Press shops lose production time when a heavy die has to be changed by overhead crane. They need a battery-driven, trackless die transfer cart. One driver riding on it takes a die from store, brings it alongside a press, raises it to the bolster, pushes it in, and later draws it out. It works indoors on greasy concrete, 5 to 40 °C, and recharges overnight from a 400 V socket.

The presses and dies exist already:
- In front of each bolster stands a level docking bar, 800 mm long, made for a 25 mm groove. Its top edge is 80 mm below the bolster's surface, it has 40 mm of free room behind it, and it may carry the die's weight.
- Two bolster tracks, centred 460 mm either side of the push line, reach out to the bar's front face.
- Each die has a 40 mm pin on either side, engaged 594 mm from the push line, 40 mm above the sole and 1,048 mm ahead of the rear face.

The maker is a general machine builder with plate, welding, machining and paint shops. It has outside suppliers for castings, forgings, gears, heat treatment, hydraulics, drives and controls.

| Item | Target |
|---|---|
| Payload | 12 t |
| Die sole | 900 to 1,000 mm wide, 1,200 to 1,800 mm deep |
| Bolster heights | 750 to 900 mm |
| Die's rear face when set | 300 mm beyond docking bar |
| Full push | under 90 s |
| Loaded travel | 1.5 km/h; short 4% ramps |
| Turning radius | 4.5 m |
| Parked size | 3,100 across, 5,300 long, 2,300 mm high |
| Empty mass | 6.5 t |
| One charge | 20 transfers of 200 m |
| Lowering | stops on touch, all round |
| Battery room | ventilated to EN 62485-3 |
| Volume | 5 a year |

The designer's answer:

**What twelve tonnes asks for**

The die weighs 118 kN. On greased steel at a friction of 0.15 it takes 18 kN to slide. Grease dries out, so the pusher is rated at 35 kN (friction 0.30) with a 52 kN peak.

The short die is the awkward one. Standing against the pusher, a 1,200 mm die has its centre 229 mm behind the middle of the deck, and lift and wheels are sized for that.

**Carry the die between the wheels**

A counterbalanced truck holds an 1,800 mm die at least 1.1 m ahead of its front axle. With a counterweight 2 m behind that axle, 12 × 1.1 / 2 = 6.6 t is needed for balance alone, above the whole mass limit. So the die rides between the axles, and leaves sideways, across the direction of travel.

Two free 400 mm load wheels sit in boxes outside the lift's well. Two steered, driven 350 mm wheels stand 2,655 mm behind them, under the power compartment. The worst drive wheel carries about 4 t, with 3 t of the cart's own mass assumed on that axle; it is rated 5 t.

**Raising the deck from 660 mm**

Four screw jacks with 400 mm of stroke need roughly 550 mm closed. Under a deck plate at 587 mm that leaves 37 mm for mountings and floor clearance together, and they would also need a shaft drive to keep them level. A scissor lift folds flat and keeps itself level.

Its arms are 38 mm S355 plate, 2,300 mm between pins. Two 125 mm rams push on a cross tube. At the bottom the deck rises 2.11 mm per millimetre of ram, so (12 + 2) t × 9.81 × 2.11 / 2 = 145 kN each, or 118 bar. With the short die, and the chain drive's weight on the same side, one ram reaches about 170 bar; the pump gives 210. Each ram has its own load-holding valve, and a gear flow divider keeps the two in step.

The rams draw the lower rollers upward, so screwed bridges of wear steel hold them on their tracks.

**A 2,400 mm push inside a 3,100 mm limit**

A hydraulic cylinder of that stroke would stand some 2.5 m out behind the pusher. A rigid chain pushes like a bar yet bends one way, so it can be stowed. Straight up it would reach about 3.1 m; folded over at the top of a tower, it stays at 2,050 mm.

There are two chains, 900 mm apart, each above a rail, so that a die that sticks on one side doesn't swing the pusher. Each has 45 links of 60 mm pitch. The plates' heels butt, which stops the chain arching, and the rail below stops it sagging. The pusher touches a die only below the chain's pins, so the thrust closes the heels.

Six-tooth pinions of 60 mm pitch radius need 35,000 × 0.06 / 2 = 1,050 N m each, and 1,560 at peak. The reducers are rated 2,000. Behind 275:1 the 2.2 kW motor has to give about 8.5 N m of its 14. Should one chain take everything, its torque limiter lets go at 1,700 N m, or 28 kN. That puts 146 MPa on the 39 mm core between the shaft's keyways, where 42CrMo4, quenched and tempered, yields at some 315 in shear; fatigue there is still to be calculated.

To draw a die out, two hinged rods hook over its side pins. They are lifted off by hand; how the press is locked meanwhile has to be settled with the buyer.

**Holding on to the press**

Pushing the die shoves the cart away. Two milled C45 bars on the deck's nose therefore drop over the press's bar. At peak each lip takes 26 kN: 26,000 × 35 / (220 × 19.85² / 6) = 63 MPa. Sensors confirm that the bars are seated before the pusher may start.

**Travel and steering**

Each wheel drive gives 860 N m, together 9.8 kN, and 16.3 kN at peak. At 17.2 t, starting on a 4% ramp takes 169 × (0.04 + 0.035) = 12.7 kN, and climbing it 10.1 kN. That is just above the continuous rating, so ramps must be short.

Turning a standing wheel takes about 0.6 × 39 kN × 35 mm = 820 N m. The steering gear motor gives 200 × 5 × 0.95 = 950 N m.

**Made five times a year**

No dies or patterns pay at this volume. Frames are sawn tube and bar with plasma- or laser-cut plate, welded; pins are turned. Seats for the lift pins are bored after welding, because weld pull would put them out of line. Chain plates repeat most, at 180 per cart, laser cut and reamed. Sliding faces are replaceable: screwed wear-steel strips and bonded bronze shoes.

Wheels, bearings, gear motors, rams, power pack, battery, charger and controls are bought.

**Cables and hoses**

Traction cables drop through the slewing rings, where they only twist. The deck's loom is clamped along one inner arm, with a short free bight at each end of it. The pressure hose runs through the bulkhead and one cross beam to the divider.

**Assembly and service**

1. Weld, bore and paint the frames.
2. Fit wheels and drive units from below.
3. Pin in scissor and rams, then lower the deck straight onto them; its pins enter from below with the cart on trestles.
4. Build each chain in its guide, bolt on the drive, and join the pusher by connecting links with circlips.
5. Fit charger, controls, pump and battery.

Two props swing up under the raised deck for service. Hatches in the rear walls reach the steering gears, wheels and brakes.

**Check against the brief**

| Target | Verdict |
|---|---|
| 12 t payload | To be load-tested, once the stresses in arms, deck and chassis are worked out; rams, drive wheels and chain drive have reserve by the sums above, and the worse load wheel carries under 8 t of its 11 |
| Die sole | Met: 1,067 mm between the inner ends of the hooks' pins; a die 1,800 mm deep stays within the rails' length, and one 900 mm wide still bears on 41 mm of each rail's width |
| Bolsters 750 to 900 mm | Met: rails run from 660 to 1,060 mm; the lip must clear the bar by 35, so 1,025 is the highest bolster |
| 300 mm beyond bar | Met: 331 mm past the bar's far face |
| Push under 90 s | To be tested: 2,130 / 32.7 = 65 s, which leaves 25 s for the last 270 mm at creep |
| 1.5 km/h | Met: 30 rpm on 350 mm wheels is 2.0 km/h |
| 4% ramp | To be tested: the force is enough for short climbs, but a start asks a grip of about 0.2 from the drive wheels on greasy concrete, and if they slip they need grooved tyres; the front overhang dips 840 × 0.04 = 34 mm of its 39.5 |
| Turning radius | Met: 3.85 m to the step's corner, turning about the middle of the load axle |
| Parked size | Met: 2,741 × 4,790 × under 2,080 mm, cables included |
| Empty mass | 5.2 t estimated; may reach 5.7; to be weighed |
| 20 transfers | About 10 of 15 usable kWh; to be tested |
| Stops on touch | Met round the platform, where the trip bar lifts 12 mm and stopping takes 2 + 3.4, and under tail and nose, where 3.4 mm of sinking meets edges that give 10; missed at the docking bars |
| Ventilation | Met: 647 cm² each way; 28 × 0.055 × 24 × 15 = 554 asked |
| Overnight recharge | To be tested: 320 Ah × 1.2 / 60 A = 6.4 h, plus the taper |
| 5 to 40 °C | Not shown; the bought units' makers must confirm it |
| Dies from store | Not shown; the buyer must say whether the racks have the presses' bar and tracks |

No trip bar runs under the nose, or under the tail, which comes down close over a wheel cover. Instead the deck halts 120 mm up, sounds a horn, and creeps on only while the joystick is held anew. That alone can still catch a hand or foot, so pressure-sensitive edges, 25 mm high, line the undersides of both and stop the lowering. The flow control valve is set to let the deck sink no faster than it rises, at most 5.4 × 2.11 = 11.4 mm/s. Allowing 0.3 s until the valves have shut, it sinks 3.4 mm more, and the edges give 10. The ribs between them stay 205 mm above the chassis.

Side plates as deep as the platform's rim at their root would come down to 11 mm above the wheel cover and leave an edge no room. The tail's sides are therefore 98 mm deep all along, which keeps them 59 mm above the cover, and their edge 34.

The docking bars have no such edge, since they must land on the press's bar. A finger between the two isn't felt before about 3 kN, so how to keep hands away there has still to be worked out.

Other trade-offs:
- The load wheels don't steer, so the cart can't move sideways. The driver must bring it along the press closely enough for a 5 mm lead-in. If trials show that this can't be done by eye, the floor needs a guide.
- Only greased friction and the hook rods hold the die in the direction of travel. Braking on a 4% ramp has to stay under about 0.1 g. Before release the deck must therefore get removable stops that hold the sole on both sides; until then this need is missed. They have to suit soles that end 450 to 500 mm from the push line, pass the hook rods, and come off before each push, as the pusher sweeps the deck from 4 mm above the rails. Their seats, their strength and a sensor that holds the pusher back while they stand are still to be worked out, and the model doesn't yet have them.
- The four wheels are unsprung and need a flat floor. How flat must follow from the chassis's stiffness, and be put to the buyer.
- The deck tends to spring up as the die leaves, by an estimated 10 mm; from 0.3 mm of gap the seat sensors have it lowered again, and the lip's depth covers it, but this needs testing.
- The outer rails at ±730 mm lie beyond these dies. A die wide enough to use them can be pushed but not hooked.
- The welded frames are large, so boring them in line calls for a portable borer.

design.py (build123d, millimetres) builds the pieces and their assembly, and ends with product, the parts list, where each made piece names the folder of its shop programs. Its other words: bodies: what moves as one, the first standing still; joins: how the copies of a body hold; joints: a tree, each at 0 in the pose drawn; stops: copies that meet at the end of a range; loops: pins that close a linkage; couples: gears, screws, belts and cables; followers: pushed along until they touch; rolls: how it runs on the floor; cables: drawn only; order: each copy with the way it comes from, and how far; show: about six seconds of the product at work; set: formed after fitting; along: threaded on before the wire is fixed; carries: the load of its use; yearly: how many are made in a year; spec: the ratings, loads, sizes and flows of such a product; drives: what moves each axis; tools: tool points with their payload; tolerances: datums, sizes and fits that matter, by piece. Part 1 of 5:

FILE: design.py
"""Die change transfer cart, 12 t: trackless chassis, scissor lift table and twin rigid-chain pusher.

X is the push direction, Y the travel direction. The origin lies on the floor under the middle of the lift table.
"""
import math
from functools import cache

from build123d import *


# Plate and sheet in the shop's inch gauges
T3, T5, T6, T10, T13, T19, T25, T32, T38 = 3.04, 4.76, 6.35, 9.53, 12.7, 19.05, 25.4, 31.75, 38.1
BEND_R = {T3: 3.5, T5: 5, T6: 8, T10: 12}
THREAD_PITCH = {5: 0.8, 6: 1, 8: 1.25, 10: 1.5, 12: 1.75, 16: 2, 18: 1, 20: 2.5}  # M18 x 1 is the sensors' fine thread
EDGE_BREAK, CLAMP_HOLE = 0.3, 6.6  # large plates are screwed to the router by covered holes, and have their cut edges broken there
VENT_D = 6  # lets the air out of a tube that is welded shut
PLUG_HEAD, PLUG_L, PLUG_GRIP = 5, 14, 1  # rubber plugs in open tube ends
CLEAR = {5: 5.5, 6: 6.6, 8: 9, 10: 11, 12: 13.5, 16: 17.5, 18: 20, 20: 22}
SHOULDER_SCREWS = {12: (18, 9, 6, 10, 16), 16: (24, 11, 8, 12, 18)}  # head, its height, key, thread, its length

# Chassis
SKIRT_Z, CHASSIS_Z, CHASSIS_X, FRONT_Y = 40, 230, 1060, -1595
BEAM_W, BEAM_H, BEAM_WALL = 203.2, 177.8, 6.35
BEAM_Z = CHASSIS_Z - T10 - BEAM_H / 2
BUMPER_W, BUMPER_H, BUMPER_X = 101.6, 190.5, 1008
WELL_X, WELL_Y = 630, -1400  # the opening under the lift
AXLE_Y, AXLE_Z, AXLE_D, AXLE_BORE = -755, 200, 69.85, 70.1
AXLE_SEAT, AXLE_LEAD = AXLE_D - 0.04, 3  # ground, so that the cones slide when they are set
BOX_IN, BOX_OUT, BOX_HALF, BOX_Z = 860, 1190, 230, 303  # wheel boxes
BOX_GAP = BOX_OUT - BOX_IN - 2 * T25
CHEEK_TAIL, CHEEK_KNEE = 42, 180  # above this height the outer cheek runs on behind its box
COVER_FOOT, COVER_TOP, COVER_H, COVER_W = 226, 100, 124, 290
NOSE_LINE = [(1018, FRONT_Y), (CHASSIS_X, -1530), (CHASSIS_X, -1180), (1175, AXLE_Y - BOX_HALF - 5)]
NOSE_HOLE_D, NOSE_HOLE, CORNER_HOLE = 16, (1000, -1115), (1087, -1070)
SCANNER_W, SCANNER_H, SCANNER_D, SCANNER_SCREWS = 106, 80, 100, [(-63, 0), (63, 0)]
AXLE_OUT, KEEPER_SLOT, KEEPER_DROP = 18, 10, 27
AXLE_L = BOX_OUT - BOX_IN - 2
KEEPER_SCREWS, SETTING_SCREWS, SETTING_L = [(-57, -26), (57, -26)], [(-44, 12), (44, 12)], 25
LOAD_WHEEL_W, WHEEL_BEARING_D, WHEEL_BEARING_W, WHEEL_BEARING_Z = 260, 120, 29.8, 88
WHEEL_SPACER_D, WHEEL_SPACER_L = 100, 20
WHEEL_SLACK = BOX_GAP - 2 * (WHEEL_BEARING_Z + WHEEL_BEARING_W + WHEEL_SPACER_L)  # the setting screws take it up, to 0.05 of end play
DUCT_D, HOSE_X, WIRE_X = 50, -250, 250  # ways through bulkhead and cross beams
FLOOR_DUCT_X, FLOOR_DUCT_Y = 427, 1570
NOSE_CLAMPS = [(s * 715, WELL_Y) for s in (-1, 1)]  # under the base frame
BULKHEAD_CLAMPS = [(s * (BOX_IN - BEAM_W / 2), BEAM_Z - SKIRT_Z) for s in (-1, 1)]  # they also vent the main beams

# Power compartment
BAY_Y, BAY_CORNER_Y, BAY_Z, LID_Z, HOOD_X = 1490, 1810, 455, 928, 960
REAR_X, REAR_Y = 620, 2380
BAY_SLOPE = (REAR_Y - BAY_CORNER_Y) / (CHASSIS_X - REAR_X)
GUSSET_L, GUSSET_TOE = 250, 12
HATCH_X, HATCH_W, HATCH_H, HATCH_LAP = 732, 280, 260, 28  # to the drive units' gears, wheels and brakes
HATCH_SCREWS = [(u * (HATCH_W + HATCH_LAP) / 2, v * (HATCH_H + HATCH_LAP) / 2) for u in (-1, 1) for v in (-1, 1)]
HOOD_INSET, HOOD_SEAM_X, LID_GAP, LID_LIP = 9, -420, 4, 24
HOOD_H = LID_Z - T3 - BAY_Z
HOOD_FRONT, HOOD_REAR = BAY_Y + HOOD_INSET, REAR_Y - HOOD_INSET
HOOD_MID = (HOOD_FRONT + HOOD_REAR) / 2
PARTITION_X, LID_SEAM_X, TUNNEL_W, TUNNEL_H, TUNNEL_WALL = 365, 374, 50.8, 101.6, 3  # the battery has a room of its own
TUNNEL_Y = HOOD_REAR - T3 - TUNNEL_W / 2
SLOT_SIZE, SLOT_FIELD = (110, 10), (130, 20, 5, 6)  # two fields in and two out, 647 cm2 each way; EN 62485-3 asks 554 at 15 A
INLETS, OUTLETS = [(0, 175), (0, 295)], [(0, -200), (0, 200)]
LID_LUG, LID_SCREW_IN = 38.1, 22
LID_SCREWS = [(x, y) for x in (-520, 520) for y in (HOOD_FRONT + T3 + LID_SCREW_IN, HOOD_REAR - T3 - LID_SCREW_IN)]
LID_KNOBS = [(x, LID_SCREWS[1][1]) for x in (-200, 200)]
LID_HANDLES, LID_HANDLE_SCREWS = [(-220, HOOD_MID), (220, HOOD_MID)], [(0, -60), (0, 60)]
BATTERY_Y, BATTERY_SIZE, BATTERY_FEET = 1910, (630, 800, 420), [(x, y) for x in (-337, 337) for y in (-300, 300)]
GROMMET_D, BATTERY_LEADS, CONSOLE_CABLE = 25, [(1740, 840), (1780, 840)], (420, 760)
PACK_AT, PACK_FEET = (-750, 1625), [(x, y) for x in (-20, 20) for y in (-100, 100)]
PANEL_AT, PANEL_W, PANEL_H, PANEL_FEET = (695, 1550), 480, 425, [(-200, 95), (200, 95)]
STEP_W, STEP_L, STEP_FLANGE, MAT_T = 600, 700, 150, 12
STEP_CLAMPS = (100, STEP_L - 100)  # under the mat
HANDLE_D, HANDLE_WALL, HANDLE_H, HANDLE_R = 38.1, 3, 1270, 100
HANDLE_W = STEP_W + HANDLE_D
CONSOLE_D, CONSOLE_H, CONSOLE_Z, CONSOLE_PITCH, PANEL_HOLE = 200, 70, CHASSIS_Z + 1000, 150, 22.3
BEACON_AT = (480, 2100)
# Units on the control plate: width, height, depth and places
CONTROLS = {
    "Motor controller": (105, 130, 60, [(-175, 335), (-58, 335), (58, 335), (175, 335)]),
    "Steering controller": (130, 80, 50, [(-160, 190)]),
    "Safety controller": (180, 80, 90, [(0, 190)]),
    "Converter": (130, 80, 50, [(160, 190)]),
    "Main contactor": (90, 65, 70, [(-125, 75), (-20, 75)]),
    "Fuse block": (180, 65, 50, [(130, 75)]),
}
CONTROL_EAR, EAR_T = 8, 4

# Steered drive units
UNIT_X, UNIT_Y, DRIVE_WHEEL_D, DRIVE_WHEEL_W = 500, 1900, 350, 140
RING_BORE, RING_RACE, RING_D, RING_H, RING_STEP, RING_IN_PCD, RING_OUT_PCD = 100, 170, 240, 35, 3, 134, 206
RING_SEAT, RING_PLAY, RING_ROOM = 3, 0.1, 246  # each ring lies on a milled face and a pilot
RING_Z = BAY_Z + RING_SEAT - RING_H - RING_STEP
MODULE, GEAR_TEETH, PINION_TEETH, BACKLASH, GEAR_BORE, GEAR_CLAMP_PCD = 4, 90, 18, 0.2, 70, 290
GEAR_CENTRES = MODULE * (GEAR_TEETH + PINION_TEETH) / 2
GEAR_Z = RING_Z + RING_SEAT - T32
PINION_FACE, PINION_L, PINION_HUB, PINION_BORE, PINION_KEY = 36, 55, 56, 30, (8, 7, 45)
PINION_Z = GEAR_Z - 2
STEER_PILOT, STEER_PCD = 90, 145
MOUNT_T, MOUNT_X, MOUNT_Y, MOUNT_NOSE, MOUNT_SCREWS = 25, 125, 172, 64, [(x, y) for x in (-95, 0, 95) for y in (-150, 150)]
MOUNT_Z = BAY_Z + MOUNT_T
LEG_OUT, LEG_T, LEG_W, LEG_BORE, LEG_PILOT, LEG_PCD, LEG_NOTCH, HUB_D, HUB_PCD = 75, T38, 270, 200, 199.9, 226, 26, 180, 212
TRACTION_RATIO, TRACTION_ROTOR_D, TRACTION_BORE = 50, 118, 120

# Lift table
BASE_X, BASE_Y, BASE_H, BASE_FOOT, BASE_T = 790, 1490, 127, 152.4, 12.7
TABLE_X, TABLE_Y, DECK_Z, RIM_H, SIDE_BAR_T, END_RIM_T = 830, 1425, 600, 152.4, 25.4, 6.35
UNDER_DECK = DECK_Z - T13
INSIDE_X = TABLE_X - SIDE_BAR_T
LIFT = 400
ARM_L, ARM_CROWN, ARM_BELLY, ARM_END, INNER_X, WASHER_T = 2300, 90, 130, 52, 680, 4
OUTER_X = INNER_X + T38 + WASHER_T
PIN_D, SHIM_T, BUSH_D, BUSH_L, ROLLER_D, LUG_R, LUG_FOOT = 60, 2, 65, 35, 120, 55, 140
PIN_SEAT, LUG_BORE, EYE_BORE = 60.04, 60.2, 60.06  # all pins slide in and are screwed on by their flanges; the bushes turn on them
PIN_FLANGE, PIN_SCREW_AT, BASE_LUG_FOOT = 104, (42, 0), 230
SHORT_GRIP, LONG_GRIP = 2 * T38 + WASHER_T, 2 * T25 + T38 + 2 * WASHER_T
BOSS_D, BOSS_L = 101.6, 88.9  # sets a second bush this far from the first at each centre pivot, so that the pair takes the arms' offset
CENTRE_GRIP = SHORT_GRIP + BOSS_L
LUG_H, END_PLAY = ROLLER_D / 2, 0.3
LOW_Z, HIGH_Z = CHASSIS_Z + BASE_T + LUG_H, UNDER_DECK - T25 - LUG_H
MID_Z = (LOW_Z + HIGH_Z) / 2
ARM_DOWN, ARM_UP = (math.asin((HIGH_Z - LOW_Z + rise) / ARM_L) for rise in (0, LIFT))
PIVOT_Y = ARM_L / 2 * math.cos(ARM_DOWN)
RAM_X, RAM_FOOT_Y, RAM_EYE, RAM_BORE, RAM_ROD = 550, -215, (590, 48), 125, 70  # the eye along and above the inner arm
RAM_D, RAM_PORT = RAM_BORE + 20, (120, 125)
RAM_EYE_R, RAM_EYE_W, BALL_D, BALL_W, PIVOT_LUG_H = 65, 36, 80, 44, 72  # GE 60 to ISO 12240-1: it tilts 6 degrees, and forks 3 out of line ask 0.3
RAM_FLOOR, PISTON_L, RAM_RESERVE = 88, 50, 9  # with the deck on its posts the piston stands clear of the barrel's floor
DIVIDER_SIZE, DIVIDER_FEET = (140, 100, 100), [(0, -68), (0, 68)]
RAM_TUBE, RAM_TUBE_AT, ARM_KEEL, RAM_BEAM_WALL = (152.4, 101.6, 12.7), 750, 112, 12.7
TIE_TUBE_D, TIE_TUBE_WALL, FAR_TIE, NEAR_TIE = 76.2, 4.76, -950, 880
ARM_VENTS = [(FAR_TIE, 0), (RAM_TUBE_AT, 0), (NEAR_TIE, 0)]
TRACK_W, TRACK_L = 127, 340
KEEP_Y, KEEP_PLAY = -1110, 0.5  # the bridges and keepers that hold the rollers on their tracks
SLOT_H, BRIDGE_SHIM = ROLLER_D + KEEP_PLAY, 1.9  # after welding each post is shimmed to this slot, from gauges of 0.3 to 3.4
BRIDGE_L, BRIDGE_W, BRIDGE_POST = 304, 76.2, 50.8  # the rams draw each lower roller up against its bridge: 34 kN, and 54 with the die 500 aside
BRIDGE_SCREWS = [(-BRIDGE_W / 4, s * (BRIDGE_L - BRIDGE_POST) / 2) for s in (-1, 1)]
POST_D, POST_Y = 63.5, 1300
REST_PAD_T = T10 + BASE_T  # level with the base frame's foot
PROP_X, PROP_L, PROP_W, PROP_UP = 575, 530, 60, 92  # swung up past centre, the props bear the raised deck for service
PROP_PIN, PROP_BORE, PROP_GRIP, PROP_LUG = 16, 16.03, 20, 76.2
END_BEAM_Y, RAM_BEAM_Y = 1232, RAM_FOOT_Y + PIVOT_LUG_H + BEAM_W / 2
CROSS_BEAMS = (-END_BEAM_Y, AXLE_Y, END_BEAM_Y)
RAM_GUSSET_W, RAM_GUSSET_TOE, RAM_GUSSET_LAP = 100, 25, 3.4  # the wide end reaches in under the ram beam's round corner
TRIP_W, TRIP_H, TRIP_WALL = 50.8, 25.4, 3
HANGER_X, HANGER_IN, HANGER_LUG, HANGER_HOLE, HANGER_L, HANGER_WASHER = 600, 30, 50.8, 16, 40, 2.5
TRIP_TRAVEL = HANGER_L - HANGER_WASHER - TRIP_H
TRIP_Z = UNDER_DECK - RIM_H - TRIP_TRAVEL - TRIP_H / 2
TRIP_SWITCH_Y, TRIP_SWITCH_T, TRIP_SWITCH_HOLES = 890, 25, [(-13, 60), (13, 60)]  # from the plunger's tip, which lies on the bar
LOOM_D, LOOM_HEIGHT, LOOM_REACH, LOOM_LEGS = 35, 20, 28, 5  # the clips of the loom to the deck
LOOM_ON_BEAM, LOOM_ON_ARM, LOOM_ON_DECK = 420, (-750, -500, -250), (100, -250, -600)

# Deck
TAIL_X, TAIL_Y, TAIL_CUT, TAIL_RIM_H = -1435, 850, 165, 98
TAIL_SEAM = T6 * math.tan(math.radians(45 / 2))  # the rim's plates meet at their inner edges, and the weld lies in the open corner
NOSE_X, NOSE_ROOT_Y, NOSE_Y = 1190, 780, 560
TOUCH_H, TOUCH_LIP, TOUCH_GRIP, FLANK_L, FLANK_IN = 25, 4, 7, 340, 12  # the safety edges under tail and nose
RAIL_W, RAIL_H, RAIL_WALL = 101.6, 50.8, 6.35
INNER_RAIL_Y, OUTER_RAIL_Y, INNER_RAIL_X, OUTER_RAIL_X = 460, 730, -1085, -820
INNER_RAIL_L, OUTER_RAIL_L = NOSE_X - INNER_RAIL_X, TABLE_X - OUTER_RAIL_X
STRIP_T, STRIP_END, STRIP_SCREWS, GREASE_W, GREASE_DEPTH = 9.525, 55, 4, 6.35, 1
STRIP_HOLE = 7  # ISO 273 coarse for M6, as the end screws lie up to 2165 apart
STRIP_BEVEL = 60  # leads the die in from the press
STRIP_RAMP = STRIP_T * math.tan(math.radians(STRIP_BEVEL))
RAIL_TOP = DECK_Z + RAIL_H + STRIP_T
WING_CLAMPS = [(s * 700, OUTER_RAIL_Y) for s in (-1, 1)]  # between outer rail and joist
OUTER_JOIST_H = 38.1  # clears the scissor arms as they bow under the die
DOCK_L, DOCK_W, DOCK_H, DOCK_BACK, DOCK_GROOVE, DOCK_ROOF, DOCK_LIP, DOCK_LEAD = 220, 69.85, 63.5, 25, 25, 20, 55, 5
DOCK_Y, DOCK_SCREWS, DOCK_SCREW_DROP, DOCK_SENSOR_DROP, DOCK_SENSOR_L = 250, (-88, -44, 44, 88), 42, 34, 70
SEAT_L, SEAT_T, SEAT_GAP, SEAT_HOLES = 60, 12, 1.5, [(-22, 0), (22, 0)]  # the seat sensor looks down on the press's bar from just above the groove's roof

# Rigid chain: sizes in its plane count from the pinion shaft
SHAFT_X, SHAFT_Z, CHAIN_Y = -1236, 756, 450
PITCH, LINKS, STROKE, TEETH = 60, 45, 2400, 6
PITCH_R = PITCH / 2 / math.sin(math.pi / TEETH)
LEAD = 255  # the first pin, with the pusher at home
TURN_R, TURN_UP, GROOVE_END, GROOVE_PLAY, TONGUE_PLAY = 96, 1128, 60, 0.3, 1.7  # the track in the tower
EYE_R, WAIST, HEEL, HEEL_TOP = 23, 17, 35, 5
CHAIN_PIN_D, CHAIN_PIN_L, CHAIN_PIN_EDGE, PIN_TIP_D, TIGHT_HOLE, FREE_HOLE = 15.92, 49, 0.8, 14.04, 14, 16
HEEL_PLAY = FREE_HOLE - CHAIN_PIN_D + 0.06  # under thrust the pins bear first, and the heels close as the chain cambers
CHAIN_ROLLER_D, CHAIN_ROLLER_W, INNER_PLATE_AT, OUTER_PLATE_AT = 32, 18.5, 9.5, 16.2
RIVET_D, JOINING_PIN_L, JOINING_TIP_D = 17, 52, 13.97  # the first link is the connecting link: its plates slide on, and circlips keep them
JOINING_GRIP = OUTER_PLATE_AT + T6 + 0.2
END_PIN_L, DOWEL_D, DOWEL_HOLE, DOWEL_L = 58.6, 12, 11.97, 30
STOP_L, STOP_DOWELS = 54, [(-16, 20), (-40, 20)]  # the last link is thicker, and its heels butt on a block on each cheek
TOOTH_R, TOOTH_W, SEAT_R = 69, 18, 16.8
TOOTH_SIDE = [(2 * PITCH_R, TOOTH_W / 2), (2 * TOOTH_R + 2, TOOTH_W / 2 - 2)]  # the tapered tips centre the chain between the stop blocks
BEARING_BORE, BEARING_D, BEARING_W, BEARING_FLOAT = 55, 100, 21, 0.3  # 6211
BEARING_SEAT = BEARING_W + 2 * BEARING_FLOAT
SHOULDER_D, STUB_D, STUB_END, SHAFT_KEY, KEY_AT, KEY_DEPTH = 64, 50, 178, (14, 9, 110), 119, 5.5  # two keys, DIN 6885
CHEEK_D, CHEEK_LIP, CHEEK_BOLTS, CHEEK_TIES, JACKING_HOLES = 290, 88, 75, 131, [(-124, -55), (-124, 55)]
FIT_HOLE, HOUSING_BOLT_L, LOCATORS, LOCATOR_L = 12.03, 110, [(0, -128), (0, 128)], 100  # two fitted bolts and two dowels line up cheeks, guide and tongue
SPIGOT_D, REGISTER_D, REGISTER_DEPTH, OUTPUT_L = 129.9, 130, 3, 132  # the reducer's pilot in the cheek, and its hollow output
CHEEK_IN = T10 / 2 + T25
CHEEK_OUT = CHEEK_IN + T25
HOUSING_HALF = CHEEK_OUT + T6
SIDE_W, SIDE_HOLE, SIDE_FLANGE, SIDE_BEND, FOOT_X, FOOT_OUT = 234, 92, 48, 11, 85, 32
DRIVE_FOOT_X, PAD_T = 100, 9  # each pad is ground to suit, so that the drive stands on the deck without strain
FOOT_DROP = SHAFT_Z - DECK_Z - PAD_T
SPACER_D, CHAIN_ROOM = 25.4, 110
REDUCER_D, REDUCER_FLANGE, REDUCER_FLANGE_T, REDUCER_RATIO, MOTOR_D, MOTOR_HALF = 190, 200, 15, 275, 140, 105
LIMITER_D, LIMITER_FROM, LIMITER_TO, LIMITER_SWITCH = 160, 20, 90, (118, 0, 70)  # in each reducer's first section

# Towers
TOWER_W, TOWER_T, TOWER_FOOT, TOWER_TOP = 410, 114, 174, 1294
TOWER_MID = TURN_R - PITCH_R
STANDOFF_D, STANDOFF_L = 14.287, TOWER_T - 2 * T3
EDGE_SCREW_X, EDGE_SCREW_IN, TONGUE_SCREW_X, TONGUE_ROWS = 186, 17, 63, (330, 690, 1050)
EDGE_ROWS = [TOWER_FOOT + EDGE_SCREW_IN + k * (TOWER_TOP - TOWER_FOOT - 2 * EDGE_SCREW_IN) / 3 for k in range(4)]
EDGE_SCREWS = [(TOWER_MID + s * EDGE_SCREW_X, z) for s in (-1, 1) for z in EDGE_ROWS] + [(TOWER_MID, EDGE_ROWS[-1])]
TONGUE_SCREWS = [(TOWER_MID + s * TONGUE_SCREW_X, z) for s in (-1, 1) for z in TONGUE_ROWS] + [(TOWER_MID, EDGE_ROWS[0])]
TOWER_SCREWS = EDGE_SCREWS + TONGUE_SCREWS
STRAP_SCREWS = [(TOWER_MID + TONGUE_SCREW_X, z) for z in TONGUE_ROWS[::2]]
TIE, TIE_X = 38.1, -160
TIE_Z = TOWER_FOOT - TIE / 2
SWITCH_SIZE, SWITCH_HOLES, END_SWITCH_AT, HOME_SWITCH_AT = (40, 60, 30), [(0, -20), (0, 20)], (-125, 260), (-900, 300)
DOWN_SWITCH_AT, DECK_BOX_Y, DECK_BOX_T, DECK_BOX_HOLES = (735, 80), -30, 25, [(-109, 0), (109, 0)]
DECK_SOCKETS = [(24 * k - 84, v) for k in range(8) for v in (-14, 14)]
CLIP_REACH, CLIP_HEIGHT, CLIP_LEGS, DECK_CLIPS, TOWER_CLIP = 11.5, 4.8, 1.8, [(-1110, 200), (-1110, 260)], (-125, 205)
DECK_EARTH, BAY_EARTH = (-1060, -100), (420, 1690)

# Pusher and hooks
PUSHER_W, PUSHER_H, PUSHER_Y, TONGUE_L = 101.6, 63.5, 646, 31
PUSHER_X, PUSHER_Z = SHAFT_X + LEAD + TONGUE_L + PUSHER_W / 2, SHAFT_Z - PITCH_R
SHOE_D, SHOE_SOLE, SHOE_RAMP, SHOE_HOLE, SHOE_PEG, SHOE_PEG_L = 80, 64, 2.5, 22, 21.9, 20
SHOE_WEB = PUSHER_Z - PUSHER_H / 2 - RAIL_TOP - 0.05
HOOK_Y, CLEVIS_L, CLEVIS_EYE, CLEVIS_GAP, HOOK_PIN_D, HOOK_DROOP, HOOK_LIFT = 594, 88, 50, 64.5, 25, 1.5, 116
PUSH_FACE_H, CLEVIS_RELIEF = 25.4, 3  # pads and lugs meet the die only below the chain's pins, so that the thrust shuts the heels and holds the pusher down
HOOK_X = PUSHER_X + PUSHER_W / 2 + CLEVIS_EYE
HOOK_GRIP, HOOK_PIN_HEAD = CLEVIS_GAP + 2 * T19, 33
BLOCK_END, ROD_D, ROD_WALL, ROD_END = 120, 57.15, 6.35, 980
HOOK_TOOTH, HOOK_ROOF, HOOK_BACK = -30, 2, 36  # heights above the rod's axis
HOOK_STOP_L, HEEL_DROP = 25.4, 26  # the heel stays inside the lugs and above the rails, however the hook stands
BLOCK_HEEL = (CLEVIS_EYE - HOOK_STOP_L - HEEL_DROP * math.sin(math.radians(HOOK_DROOP))) / math.cos(math.radians(HOOK_DROOP))
HOOK_SHANK, BLOCK_BORE = HOOK_PIN_D + 0.04, HOOK_PIN_D + 0.1
DIE_PIN_D = 40
CIRCLIPS = {PIN_D: (57, 2, 2.15, 5.8), HOOK_PIN_D: (23.9, 1.2, 1.3, 3), TIGHT_HOLE: (13.4, 1, 1.1, 2.1)}  # DIN 471: groove, thickness, slot, width

# Charger and its frame
FRAME_Y, FRAME_TOP, FRAME_TUBE, FRAME_WALL = 274, 1858, 38.1, 3
FRAME_X, FRAME_FOOT = SHAFT_X + TIE_X - TIE / 2, SHAFT_Z + TOWER_FOOT
FRAME_H, FRAME_CLEAR, FRAME_VENT = FRAME_TOP - T3 - FRAME_FOOT, 70, 45
FRAME_DEPTH, BACK_CLEAR, STRAP_W, STRAP_EAR, STRAP_BUTTON_Y = 310, 120, 70, 60, 325
FRAME_HOOD_W = FRAME_DEPTH - FRAME_TUBE - T3
CHARGER_X, CHARGER_W, CHARGER_H, CHARGER_Z = -1396, 444, 744, 1446
CHARGER_DEPTH = FRAME_X + FRAME_DEPTH - T3 - CHARGER_X
CHARGER_SCREWS = [(u, v) for u in (-180, 180) for v in (-340, 340)]

X, Y, Z = Vector(1, 0, 0), Vector(0, 1, 0), Vector(0, 0, 1)
SIDES = (-1, 1)


# Sketches and features that many pieces share

def on(point, z_dir, x_dir=None):
    """The place at point whose own z and x axes lie along z_dir and x_dir."""
    return Plane(point, x_dir or (Y if abs(z_dir.X) > 0.9 else X), z_dir).location


def polar(radius, degrees):
    return radius * math.cos(math.radians(degrees)), radius * math.sin(math.radians(degrees))


def bolt_circle(diameter, count, start=0, centre=(0, 0)):
    return shifted([polar(diameter / 2, start + k * 360 / count) for k in range(count)], centre)


def shifted(points, by):
    return [(x + by[0], y + by[1]) for x, y in points]


def both_sides(points):
    """The right half of an outline, then its mirror image."""
    return [*points, *[(-x, *rest) for x, *rest in reversed(points)]]


def outline(*corners):
    """A polygon; a corner's third number rounds it."""
    ahead = [*corners[1:], corners[0]]
    way = 1 if sum(a[0] * b[1] - a[1] * b[0] for a, b in zip(corners, ahead)) > 0 else -1
    with BuildSketch() as sketch:
        Polygon(*[c[:2] for c in corners[::way]], align=None)
        for x, y, radius in (c for c in corners if len(c) == 3):
            fillet(sketch.vertices().sort_by_distance((x, y, 0))[0], radius)
    return sketch.sketch


def rectangle(x0, x1, y0, y1, radius=None):
    return outline(*[(*c, radius) if radius else c for c in ((x0, y0), (x1, y0), (x1, y1), (x0, y1))])


def centred(width, height, radius=None):
    return rectangle(-width / 2, width / 2, -height / 2, height / 2, radius)


def disc(diameter, bore=0):
    with BuildSketch() as sketch:
        Circle(diameter / 2)
        if bore:
            Circle(bore / 2, mode=Mode.SUBTRACT)
    return sketch.sketch


def box_section(width, height, wall):
    with BuildSketch() as sketch:
        RectangleRounded(width, height, 2 * wall)
        RectangleRounded(width - 2 * wall, height - 2 * wall, wall, mode=Mode.SUBTRACT)
    return sketch.sketch


def angle_section(width, height, wall):
    return outline((0, 0), (width, 0), (width, wall), (wall, wall), (wall, height), (0, height))


def lug_outline(radius, foot, low, high):
    """An eye about the origin, with tangents to a foot at x = foot from y = low to high."""
    touch = [polar(radius, math.degrees(math.atan2(y, foot) + s * math.acos(radius / math.hypot(foot, y)))) for y, s in ((low, -1), (high, 1))]
    with BuildSketch() as sketch:
        with BuildLine():
            Polyline(touch[0], (foot, low), (foot, high), touch[1])
            ThreePointArc(touch[1], (-radius, 0), touch[0])
        make_face()
    return sketch.sketch


def beside(points, distance, closed=False):
    """The line that runs at distance to the left of points."""
    spots = [Vector(*p) for p in points]
    normals = [Z.cross(b - a).normalized() for a, b in zip(spots, spots[1:] + spots[:closed])]
    pairs = zip(normals[-1:] + normals, normals) if closed else zip(normals[:1] + normals, normals + normals[-1:])
    return [tuple(p + (m + n) * (distance / (1 + m.dot(n))))[:2] for p, (m, n) in zip(spots, pairs)]


def band(points, thickness, radius=None):
    """The edge of a strip that is bent at each corner of points; the metal lies to their left."""
    right, left, radius = list(points), beside(points, thickness), radius or BEND_R[thickness]
    for k, (a, b, c) in enumerate(zip(points, points[1:], points[2:]), 1):
        turns_left = (b[0] - a[0]) * (c[1] - b[1]) > (b[1] - a[1]) * (c[0] - b[0])
        right[k] += (radius + thickness * turns_left,)
        left[k] += (radius + thickness * (not turns_left),)
    return outline(*right, *reversed(left))


def tray(corners, thickness, height, cut_back=0):
    """A sheet on z = 0 with each edge folded up; corners run anticlockwise round the outside, and the last lip is cut back at its ends."""
    radius = BEND_R[thickness] + thickness
    floor = beside(corners, radius, closed=True)
    extrude(outline(*floor), thickness)
    with BuildSketch(mode=Mode.PRIVATE) as lip:
        with Locations((0, radius)):
            Circle(radius)
            Circle(radius - thickness, mode=Mode.SUBTRACT)
        Rectangle(radius, radius, align=Align.MIN, mode=Mode.INTERSECT)
        with Locations((radius - thickness, radius)):
            Rectangle(thickness, height - radius, align=Align.MIN)
    for a, b in zip(floor, floor[1:] + floor[:1]):
        way, relief = (Vector(*a) - Vector(*b)).normalized(), thickness / 2 + cut_back * (b == floor[0])
        extrude(on(Vector(*b) + way * relief, way, Z.cross(way)) * lip.sketch, math.dist(a, b) - 2 * relief, dir=way)


def turned(*profile, mode=Mode.ADD):
    """A round body from (diameter, z) corners."""
    revolve(Plane.XZ * outline(*[(d / 2, z) for d, z in profile]), Axis.Z, mode=mode)


def sleeve(diameter, bore, z0, z1, edge=0.0, mode=Mode.ADD):
    """A cylinder or tube about z, its outer edges chamfered by edge."""
    outside = [(diameter - 2 * edge, z0), (diameter, z0 + edge), (diameter, z1 - edge), (diameter - 2 * edge, z1)] if edge else [(diameter, z0), (diameter, z1)]
    turned((bore, z0), *outside, (bore, z1), mode=mode)


def raised(sketch, z0, z1, mode=Mode.ADD):
    extrude(Pos(0, 0, z0) * sketch, z1 - z0, dir=Z, mode=mode)


def holes(diameter, places=((0, 0),)):
    with Locations(*places):
        Hole(diameter / 2)


def sunk(diameter, depth, places):
    """Flat-bottomed holes, or holes through one wall, down from each place."""
    with Locations(*places):
        Cylinder(diameter / 2, depth, align=(Align.CENTER, Align.CENTER, Align.MAX), mode=Mode.SUBTRACT)


def countersunk(size, hole, top, points):
    """Holes for ISO 10642 screws."""
    with Locations(*[(x, y, top) for x, y in points]):
        CounterSinkHole(hole / 2, 1.12 * size, counter_sink_angle=90)


def tapped_blind(size, depth, places):
    """Threads of that depth, drilled three pitches deeper."""
    core, floor = size - THREAD_PITCH[size], depth + 3 * THREAD_PITCH[size]
    with BuildPart(mode=Mode.PRIVATE) as tool:
        turned((0, 0), (size, 0), (size, -depth), (core, -depth), (core, -floor), (0, -floor - 0.3 * core))
    with Locations(*places):
        add(tool.part, mode=Mode.SUBTRACT)


def mitred(section, length, outside):
    """A length along z about the origin, cut at 45 degrees at both ends; its longest side lies at x = outside."""
    extrude(section, length / 2, both=True)
    wedge = outline((outside - 1, -length / 2 - 1), (outside + length / 2, 0), (outside - 1, length / 2 + 1))
    extrude(Plane.XZ * wedge, length, both=True, mode=Mode.INTERSECT)


def key_outline(width, length):
    with BuildSketch() as sketch:
        SlotOverall(length, width)
    return sketch.sketch


def hexagon(flats):
    with BuildSketch() as sketch:
        RegularPolygon(flats / 2, 6, major_radius=False)
    return sketch.sketch


def vent_slots(fields):
    with BuildSketch() as sketch:
        with Locations(*fields), GridLocations(*SLOT_FIELD):
            SlotOverall(*SLOT_SIZE)
    return sketch.sketch


def shoulder_screw(size, length):
    """ISO 7379."""
    across, high, key, thread, threaded = SHOULDER_SCREWS[size]
    with BuildPart() as p:
        turned((0, high), (across, high), (across, 0), (size - 0.02, 0), (size - 0.02, -length), (thread, -length), (thread, -length - threaded), (0, -length - threaded))
        raised(hexagon(key), high / 2, high, Mode.SUBTRACT)
    return p.part


def gear_outline(teeth):
    """Involute teeth of 20 degrees, one of them on +x."""
    pitch = MODULE * teeth / 2
    base, root, tip = pitch * math.cos(math.radians(20)), pitch - 1.25 * MODULE, pitch + MODULE
    start = max(base, root)

    def involute(radius):
        pressure = math.acos(base / radius)
        return math.tan(pressure) - pressure

    radii = [start + (tip - start) * (k / 5) ** 1.5 for k in range(6)]
    flank = [(r, math.degrees((math.pi * MODULE / 2 - BACKLASH) / 2 / pitch + involute(pitch) - involute(r))) for r in radii]
    foot, crest, step = flank[0][1], flank[-1][1], 360 / teeth
    tooth = [Spline(*[polar(r, s * half) for r, half in flank]) for s in SIDES]
    if root < start:  # the hob's root fillet
        flare = math.degrees(0.38 * MODULE / root)
        tooth += [ThreePointArc(polar(root, s * (foot + flare)), polar(root + (start - root) / 4, s * (foot + 0.3 * flare)), polar(start, s * foot)) for s in SIDES]
        foot += flare
    tooth += [ThreePointArc(*[polar(tip, a) for a in (-crest, 0, crest)]), ThreePointArc(*[polar(root, a) for a in (foot, step / 2, step - foot)])]
    return Face(Wire([Rot(0, 0, k * step) * line.edge() for k in range(teeth) for line in tooth]))


# Chassis

MAIN_BEAM_L = BAY_Y - FRONT_Y - BUMPER_W
CROSS_BEAM_L = 2 * (BOX_IN - BEAM_W)
SKIRT_H = CHASSIS_Z - T10 - SKIRT_Z


def make_main_beam():
    with BuildPart() as p:
        extrude(box_section(BEAM_W, BEAM_H, BEAM_WALL), MAIN_BEAM_L)
    return p.part


def cross_beam(wall):
    with BuildPart() as p:
        extrude(box_section(BEAM_W, BEAM_H, wall), CROSS_BEAM_L / 2, both=True)
        holes(DUCT_D, [on((0, 0, x), X) for x in (HOSE_X, WIRE_X)])
    return p.part


def make_cross_beam():
    return cross_beam(BEAM_WALL)


def make_ram_beam():
    with BuildPart() as p:
        add(cross_beam(RAM_BEAM_WALL))
        sunk(10, RAM_BEAM_WALL, [on((y, BEAM_H / 2, x), Y) for x, y in DIVIDER_FEET])
    return p.part


def make_ram_gusset():  # leads the ram beam's lower flange into the main beam's
    length = RAM_BEAM_Y - AXLE_Y - BEAM_W + RAM_GUSSET_LAP
    with BuildPart() as p:
        extrude(outline((0, 0), (0, length), (-RAM_GUSSET_W, length), (-RAM_GUSSET_TOE, 0)), T13 / 2, both=True)
    return p.part


def make_bumper():
    with BuildPart() as p:
        extrude(box_section(BUMPER_W, BUMPER_H, BEAM_WALL), BUMPER_X, both=True)
        holes(DUCT_D, [on((0, 0, 0), X)])  # for the scanner's lead
        sunk(5, BEAM_WALL, [on((-BUMPER_W / 2, v, u), -X) for u, v in SCANNER_SCREWS])
    return p.part


def make_scanner():
    with BuildPart() as p:
        extrude(rectangle(-SCANNER_W / 2, SCANNER_W / 2, -SCANNER_H / 2, 5, 4), SCANNER_D)
        extrude(centred(SCANNER_W, SCANNER_H, 4), 12)
        extrude(on((0, 5, SCANNER_D - 44), Y) * disc(84), SCANNER_H / 2 - 5)  # window
        extrude(centred(SCANNER_W + 40, 30, 4), EAR_T)
        holes(CLEAR[5], SCANNER_SCREWS)
    return p.part


def make_scanner_guard():
    with BuildPart() as p:
        extrude(outline(*both_sides([(2 * SCANNER_W, 0), (SCANNER_W / 2 + 15, -SCANNER_D - 15, 20)])), T10)
    return p.part


def make_nose_plate():
    back, behind_bumper = AXLE_Y - BOX_HALF, FRONT_Y + BUMPER_W
    with BuildPart() as p:
        extrude(outline(*both_sides([(BUMPER_X, behind_bumper), (BUMPER_X, FRONT_Y), *NOSE_LINE[:2], (CHASSIS_X, back), (WELL_X, back), (WELL_X, WELL_Y, 20)])), T10)
        holes(NOSE_HOLE_D, both_sides([NOSE_HOLE]))
        holes(CLAMP_HOLE, NOSE_CLAMPS)
    return p.part


def make_corner_plate():
    back = AXLE_Y - BOX_HALF
    with BuildPart() as p:
        extrude(outline(*NOSE_LINE[2:], (NOSE_LINE[-1][0], back), (CHASSIS_X, back)), T10 / 2, both=True)
        holes(NOSE_HOLE_D, [CORNER_HOLE])
    return p.part


def make_nose_skirt():
    with BuildPart() as p:
        extrude(band(NOSE_LINE[:3], T10), SKIRT_H / 2, both=True)
    return p.part


def make_corner_skirt():
    with BuildPart() as p:
        extrude(band(NOSE_LINE[2:], T10), SKIRT_H / 2, both=True)
    return p.part


def make_top_plate():
    front, back = AXLE_Y - BOX_HALF, AXLE_Y + BOX_HALF
    with BuildPart() as p:
        extrude(outline((WELL_X, front), (BOX_IN, front), (BOX_IN, back), (CHASSIS_X, back), (CHASSIS_X, BAY_Y), (WELL_X, BAY_Y)), T10 / 2, both=True)
    return p.part


def make_side_skirt():
    with BuildPart() as p:
        extrude(rectangle(AXLE_Y + BOX_HALF, BAY_Y, 0, SKIRT_H), T6 / 2, both=True)
    return p.part


def make_wheel_cheek():
    with BuildPart() as p:
        extrude(rectangle(-BOX_HALF, BOX_HALF, SKIRT_Z - AXLE_Z, BOX_Z - AXLE_Z), T25)
        holes(AXLE_BORE)
        holes(10, KEEPER_SCREWS + SETTING_SCREWS)
    return p.part


def make_outer_cheek():
    low, tail = SKIRT_Z - AXLE_Z, BOX_HALF + CHEEK_TAIL
    with BuildPart() as p:
        add(make_wheel_cheek())
        extrude(outline((BOX_HALF, low), (tail, CHEEK_KNEE - AXLE_Z), (tail, BOX_Z - AXLE_Z), (BOX_HALF, BOX_Z - AXLE_Z)), T25)
    return p.part


def make_box_end():
    with BuildPart() as p:
        extrude(centred(BOX_GAP, BOX_Z - SKIRT_Z), T13)
    return p.part


COVER_LINE = both_sides([(COVER_FOOT, 3.4), (COVER_TOP, COVER_H + 3)])


def make_wheel_cover():
    with BuildPart() as p:
        extrude(band(COVER_LINE, T5), COVER_W / 2 - T5, both=True)
    return p.part


def make_cover_gable():
    with BuildPart() as p:
        extrude(outline(*both_sides([(COVER_FOOT, 0), COVER_LINE[0], (*COVER_LINE[1], BEND_R[T5] + T5)])), T5 / 2, both=True)
    return p.part


def make_load_axle():
    with BuildPart() as p:
        turned((0, -AXLE_L), (AXLE_SEAT - 2 * AXLE_LEAD, -AXLE_L), (AXLE_SEAT, AXLE_LEAD - AXLE_L), (AXLE_SEAT, AXLE_OUT), (0, AXLE_OUT))
        raised(rectangle(-AXLE_D, AXLE_D, -AXLE_D, -KEEPER_DROP), 0, KEEPER_SLOT, Mode.SUBTRACT)
    return p.part


def make_axle_keeper():
    notch, floor = AXLE_D / 2 + 1, -KEEPER_DROP - 0.2
    with BuildPart() as p:
        extrude(outline(*both_sides([(76, -52, 4), (76, -8, 4), (notch, -8), (notch, floor, 5)])), T10)
        holes(CLEAR[10], KEEPER_SCREWS)
    return p.part


def make_load_wheel():
    half, seat = LOAD_WHEEL_W / 2, WHEEL_BEARING_Z
    side = [(104, seat), (WHEEL_BEARING_D, seat), (WHEEL_BEARING_D, half), (165, half), (175, 15), (310, 15), (320, half), (350, half)]
    with BuildPart() as p:
        turned(*side, *[(d, -z) for d, z in reversed(side)])
    return p.part


def make_load_tyre():
    with BuildPart() as p:
        sleeve(2 * AXLE_Z, 350, -LOAD_WHEEL_W / 2, LOAD_WHEEL_W / 2, edge=6)
    return p.part


def make_bearing_cone():
    with BuildPart() as p:
        turned((AXLE_D, 0), (98, 0), (110, WHEEL_BEARING_W), (AXLE_D, WHEEL_BEARING_W))
    return p.part


def make_bearing_cup():
    with BuildPart() as p:
        turned((98.1, 0), (WHEEL_BEARING_D, 0), (WHEEL_BEARING_D, 24.2), (107.9, 24.2))
    return p.part


def make_wheel_seal():
    with BuildPart() as p:
        sleeve(WHEEL_BEARING_D, WHEEL_SPACER_D, 0, 10)
        sleeve(WHEEL_BEARING_D - 6, WHEEL_SPACER_D + 6, 0, 7, mode=Mode.SUBTRACT)
    return p.part


def make_wheel_spacer():
    with BuildPart() as p:
        sleeve(WHEEL_SPACER_D, AXLE_BORE, 0, WHEEL_SPACER_L, edge=1)
    return p.part


def make_setting_screw():
    with BuildPart() as p:
        turned((0, -SETTING_L), (8.8, -SETTING_L), (10, 0.6 - SETTING_L), (10, 0), (0, 0))
        raised(hexagon(5), -6, 0, Mode.SUBTRACT)
    return p.part


# Power compartment

def bay_edge(x):
    """The point of the slanted wall's outer face at that x."""
    return x, BAY_CORNER_Y + (CHASSIS_X - abs(x)) * BAY_SLOPE


BAY_H = BAY_Z - T19 - SKIRT_Z
BAY_LINE = both_sides([(CHASSIS_X, BAY_Y), (CHASSIS_X, BAY_CORNER_Y), (REAR_X, REAR_Y)])
HOOD_LINE = beside([(HOOD_X, BAY_Y), bay_edge(HOOD_X), *BAY_LINE[2:]], HOOD_INSET, closed=True)
LID_LINE = beside(HOOD_LINE, -LID_GAP - T3, closed=True)
HATCH = on((*bay_edge(HATCH_X), 0), Vector(BAY_SLOPE, 1).normalized(), Vector(-1, BAY_SLOPE))


def make_bulkhead():
    with BuildPart() as p:
        extrude(rectangle(-CHASSIS_X, CHASSIS_X, 0, BAY_H), T13)
        holes(DUCT_D, [(x, BEAM_Z - SKIRT_Z) for x in (HOSE_X, WIRE_X)])
        holes(CLAMP_HOLE, BULKHEAD_CLAMPS)
    return p.part


def make_bay_wall():
    with BuildPart() as p:
        extrude(band([(CHASSIS_X, BAY_Y + T13), *BAY_LINE[1:3], (0, REAR_Y)], T10), BAY_H / 2, both=True)
        extrude(HATCH * centred(HATCH_W, HATCH_H, 30), 2 * T10, both=True, mode=Mode.SUBTRACT)
        sunk(8, T10, [HATCH * Pos(*point) for point in HATCH_SCREWS])
    return p.part


def make_hatch_cover():
    with BuildPart() as p:
        extrude(centred(HATCH_W + 2 * HATCH_LAP, HATCH_H + 2 * HATCH_LAP, 12), T3)
        holes(CLEAR[8], HATCH_SCREWS)
    return p.part


def make_bay_web():  # carries the main beam on past the drive wheel
    with BuildPart() as p:
        extrude(rectangle(BAY_Y + T13, bay_edge(BOX_IN)[1] - T10 * math.hypot(1, BAY_SLOPE), 0, BAY_H), T13 / 2, both=True)
    return p.part


def make_bay_gusset():  # leads a flange of the main beam into the web
    width = BEAM_W - T13
    with BuildPart() as p:
        extrude(outline((0, 0), (0, GUSSET_L), (-GUSSET_TOE, GUSSET_L), (-width, GUSSET_TOE), (-width, 0)), T13 / 2, both=True)
    return p.part


def make_bay_floor():
    with BuildPart() as p:
        extrude(outline(*BAY_LINE), T19)
        for s in SIDES:
            holes(RING_ROOM, [(s * UNIT_X, UNIT_Y)])
            holes(STEER_PILOT, [(s * (UNIT_X + GEAR_CENTRES), UNIT_Y)])
            holes(16, shifted(MOUNT_SCREWS, (s * UNIT_X, UNIT_Y)))
            holes(DUCT_D, [(s * FLOOR_DUCT_X, FLOOR_DUCT_Y)])
        holes(10, shifted(BATTERY_FEET, (0, BATTERY_Y)) + shifted(PACK_FEET, PACK_AT) + shifted(PANEL_FEET, PANEL_AT))
        holes(6, [BAY_EARTH])
    return p.part


def make_hood_front():
    with BuildPart() as p:
        extrude(rectangle(HOOD_LINE[-1][0] + T3, HOOD_LINE[0][0] - T3, 0, HOOD_H), T3)
    return p.part


def make_hood_left():
    with BuildPart() as p:
        extrude(band([(HOOD_SEAM_X, HOOD_REAR), *HOOD_LINE[3:]], T3), HOOD_H)
    return p.part


def make_hood_right():
    with BuildPart() as p:
        extrude(band([*HOOD_LINE[:3], (HOOD_SEAM_X, HOOD_REAR)], T3), HOOD_H)
        extrude(Plane.XZ.offset(-HOOD_REAR) * vent_slots(INLETS), T3, mode=Mode.SUBTRACT)
        sunk(GROMMET_D, T3, [on((CONSOLE_CABLE[0], HOOD_REAR, CONSOLE_CABLE[1] - BAY_Z), Y)])
    return p.part


def partition():
    front, rear = HOOD_FRONT + T3, HOOD_REAR - T3
    return outline((front, 0), (rear - TUNNEL_W, 0), (rear - TUNNEL_W, TUNNEL_H, 2 * TUNNEL_WALL), (rear, TUNNEL_H), (rear, HOOD_H), (front, HOOD_H))


def make_pump_partition():
    with BuildPart() as p:
        extrude(partition(), T3)
    return p.part


def make_control_partition():
    with BuildPart() as p:
        extrude(partition(), T3)
        holes(GROMMET_D, shifted(BATTERY_LEADS, (0, -BAY_Z)))
    return p.part


def make_cable_tunnel():
    with BuildPart() as p:
        extrude(box_section(TUNNEL_W, TUNNEL_H, TUNNEL_WALL), LID_SEAM_X, both=True)
    return p.part


def make_lid():  # over the battery
    half = HOOD_MID - LID_LINE[0][1]
    with BuildPart() as p:
        extrude(Plane.YZ * band(both_sides([(half, -LID_LIP), (half, 0)]), T3), LID_SEAM_X - 1, both=True)
        raised(vent_slots(OUTLETS), -T3, 0, Mode.SUBTRACT)
        holes(CLEAR[8], shifted([*LID_KNOBS, *[point for handle in LID_HANDLES for point in shifted(LID_HANDLE_SCREWS, handle)]], (0, -HOOD_MID)))
    return p.part


def side_lid(corners, seam):
    with BuildPart() as p:
        tray([(x, -y) for x, y in reversed([(seam, corners[0][1]), *corners, (seam, corners[-1][1])])], T3, LID_LIP, cut_back=2 * LID_GAP)
        holes(CLEAR[8], [(x, -y) for x, y in LID_SCREWS if x * seam > 0])
    return p.part

def make_pump_lid():
    return side_lid(LID_LINE[3:], -LID_SEAM_X - 1)


def make_control_lid():
    with BuildPart() as p:
        add(side_lid(LID_LINE[:3], LID_SEAM_X + 1))
        holes(PANEL_HOLE, [(BEACON_AT[0], -BEACON_AT[1])])
    return p.part


def make_lid_handle():
    foot = LID_HANDLE_SCREWS[1][1]
    with BuildPart() as p:
        extrude(Plane.YZ * band(both_sides([(foot + 8, 0), (foot + 8, 50)]), 16, 10), 11, both=True)
        sunk(8, 12, [on((*point, 0), -Z) for point in LID_HANDLE_SCREWS])
    return p.part


def make_lid_knob():
    with BuildPart() as p:
        turned((0, -16), (8, -16), (8, 0), (18, 0), (18, 13), (40, 15), (40, 23), (34, 26), (0, 26))
        sunk(12, 14, [(*point, 26) for point in bolt_circle(46, 7)])
    return p.part


def make_lid_lug():
    with BuildPart() as p:
        extrude(rectangle(-LID_LUG / 2, LID_LUG / 2, -LID_SCREW_IN, LID_LUG - LID_SCREW_IN), T10)
        holes(8)
    return p.part


def make_console():
    with BuildPart() as p:
        tray(both_sides([(STEP_W / 2, -CONSOLE_D / 2), (STEP_W / 2, CONSOLE_D / 2)]), T3, CONSOLE_H)
        holes(PANEL_HOLE, [(k * CONSOLE_PITCH, 0) for k in (-1, 0, 1)])  # IEC 60947-5-1, 22 mm
    return p.part


def make_step():
    with BuildPart() as p:
        extrude(band(both_sides([(STEP_W / 2, -STEP_FLANGE), (STEP_W / 2, 0)]), T6), STEP_L)
        holes(CLAMP_HOLE, [on((0, 0, z), Y) for z in STEP_CLAMPS])
    return p.part


def make_presence_mat():
    with BuildPart() as p:
        extrude(centred(STEP_W - 40, STEP_L - 60, 10), MAT_T)
    return p.part


def make_back_guard():
    with BuildPart() as p:
        extrude(rectangle(-STEP_W / 2, STEP_W / 2, 0, CONSOLE_Z - CHASSIS_Z), T3 / 2, both=True)
    return p.part


def make_grab_handle():
    with BuildPart() as p:
        with BuildLine(Plane.XZ):
            FilletPolyline(*both_sides([(HANDLE_W / 2, 0), (HANDLE_W / 2, HANDLE_H)]), radius=HANDLE_R)
        sweep(Pos(HANDLE_W / 2, 0) * disc(HANDLE_D, HANDLE_D - 2 * HANDLE_WALL))
    return p.part


def make_handle_plug():
    shank = HANDLE_D - 2 * HANDLE_WALL + PLUG_GRIP
    with BuildPart() as p:
        sleeve(HANDLE_D, 0, 0, PLUG_HEAD, edge=1)
        sleeve(shank, shank - 8, -PLUG_L, 0, edge=1)
    return p.part


def panel_body():
    """What a 22 mm panel device has below its head: collar, threaded neck and contact block."""
    turned((0, 10), (30, 10), (30, 0), (22, 0), (22, -16), (19, -16), (19, -45), (0, -45))


def make_stop_button():
    with BuildPart() as p:
        panel_body()
        turned((0, 10), (20, 10), (20, 20), (40, 22), (40, 33), (30, 39), (0, 39))
    return p.part


def make_key_switch():
    with BuildPart() as p:
        panel_body()
        raised(centred(22, 3), 10, 38)
    return p.part


def make_joystick():
    with BuildPart() as p:
        panel_body()
        turned((0, 10), (28, 10), (10, 35), (10, 60), (26, 75), (26, 100), (16, 108), (0, 108))
    return p.part


def make_beacon():
    with BuildPart() as p:
        panel_body()
        turned((0, 10), (70, 10), (70, 35), (64, 90), (45, 104), (0, 108))
    return p.part


def make_panel_nut():
    with BuildPart() as p:
        sleeve(29, 22, 0, 6, edge=0.5)
    return p.part


def make_grommet():
    with BuildPart() as p:
        sleeve(GROMMET_D + 5, GROMMET_D - 4, -2, T3 + 2, edge=1)
        sleeve(GROMMET_D + 5, GROMMET_D, 0, T3, mode=Mode.SUBTRACT)
    return p.part


def make_duct_grommet():
    with BuildPart() as p:
        turned((DUCT_D - 4, 2), (DUCT_D + 6, 2), (DUCT_D + 6, 0), (DUCT_D + 0.4, 0), (DUCT_D + 0.4, -26), (DUCT_D - 2, -28), (DUCT_D - 4, -28))
    return p.part


def cable_clamp(bore, height, reach, legs, width, hole):
    with BuildPart() as p:
        with BuildSketch(Plane.XZ):
            add(rectangle(-reach - width / 2, 0, 0, legs))
            with Locations((0, height)):
                Circle(height)
                Circle(bore / 2, mode=Mode.SUBTRACT)
        extrude(amount=width / 2, both=True)
        holes(hole, [(-reach, 0)])
    return p.part


def make_cable_clip():
    return cable_clamp(5, CLIP_HEIGHT, CLIP_REACH, CLIP_LEGS, 12, 5.3)


def make_loom_clip():
    return cable_clamp(LOOM_D, LOOM_HEIGHT, LOOM_REACH, LOOM_LEGS, 19, CLEAR[6])


def make_clip_pad():
    with BuildPart() as p:
        raised(rectangle(-LOOM_REACH - 12, 12, -T25 / 2, T25 / 2), -T25, 0)
        tapped_blind(6, 14, [(-LOOM_REACH, 0)])
    return p.part


def make_battery():
    width, depth, height = BATTERY_SIZE
    with BuildPart() as p:
        extrude(centred(width, depth, 8), height)
        with BuildSketch():
            with Locations(*BATTERY_FEET):
                Rectangle(46, 60)
        extrude(amount=8)
        holes(CLEAR[10], BATTERY_FEET)
        raised(centred(width - 12, depth - 12), height - 25, height, Mode.SUBTRACT)
        with BuildSketch(Plane.XY.offset(height - 25)):
            with GridLocations(102, 196, 6, 4):
                Rectangle(96, 190)  # 24 cells
        extrude(amount=15)
    return p.part


def make_power_pack():
    with BuildPart() as p:
        extrude(centred(160, 240, 10), 8)
        holes(CLEAR[10], PACK_FEET)
        raised(centred(80, 170), 8, 200)  # valve block
        extrude(on((40, 0, 110), X) * disc(160), 220)  # motor
        extrude(on((-40, 0, 125), -X) * centred(220, 220, 25), 235)  # tank
        raised(Pos(-180, 0) * disc(45), 235, 265)  # filler
        raised(Pos(0, -45) * disc(38), 200, 260)  # lowering valve
    return p.part


CONTROL_SCREWS = [(x, z + s * (high / 2 + CONTROL_EAR)) for _, high, _, places in CONTROLS.values() for x, z in places for s in SIDES]


def make_control_plate():
    with BuildPart() as p:
        extrude(Plane.YZ * band([(0, PANEL_H), (0, 0), (115, 0)], T6), PANEL_W / 2, both=True)
        holes(CLEAR[10], PANEL_FEET)
        holes(5, [on((x, 0, z), Y) for x, z in CONTROL_SCREWS])
    return p.part


def control_unit(name):
    """A housed unit with two ears and a row of plugs on its face."""
    width, height, depth, _ = CONTROLS[name]
    with BuildPart() as p:
        extrude(centred(width, height, 5), depth)
        extrude(centred(30, height + 4 * CONTROL_EAR, 4), EAR_T)
        holes(CLEAR[5], [(0, s * (height / 2 + CONTROL_EAR)) for s in SIDES])
        raised(centred(width - 16, 26), depth, depth + 12)
    return p.part


def make_motor_controller():
    return control_unit("Motor controller")


def make_steering_controller():
    return control_unit("Steering controller")


def make_safety_controller():
    return control_unit("Safety controller")


def make_converter():
    return control_unit("Converter")


def make_main_contactor():
    return control_unit("Main contactor")


def make_fuse_block():
    return control_unit("Fuse block")


def make_proximity_switch():
    with BuildPart() as p:
        extrude(centred(*SWITCH_SIZE[:2], 3), SWITCH_SIZE[2])
        holes(CLEAR[5], SWITCH_HOLES)
    return p.part


# Steered drive units

def make_slewing_outer():
    with BuildPart() as p:
        sleeve(RING_D, RING_RACE + 0.1, RING_STEP, RING_STEP + RING_H, edge=1)
        holes(10, bolt_circle(RING_OUT_PCD, 6, 30))
    return p.part


def make_slewing_inner():
    with BuildPart() as p:
        sleeve(RING_RACE, RING_BORE, 0, RING_H, edge=1)
        with Locations((0, 0, RING_H)), PolarLocations(RING_IN_PCD / 2, 6, 30):
            CounterBoreHole(CLEAR[10] / 2, 9, 11)
    return p.part
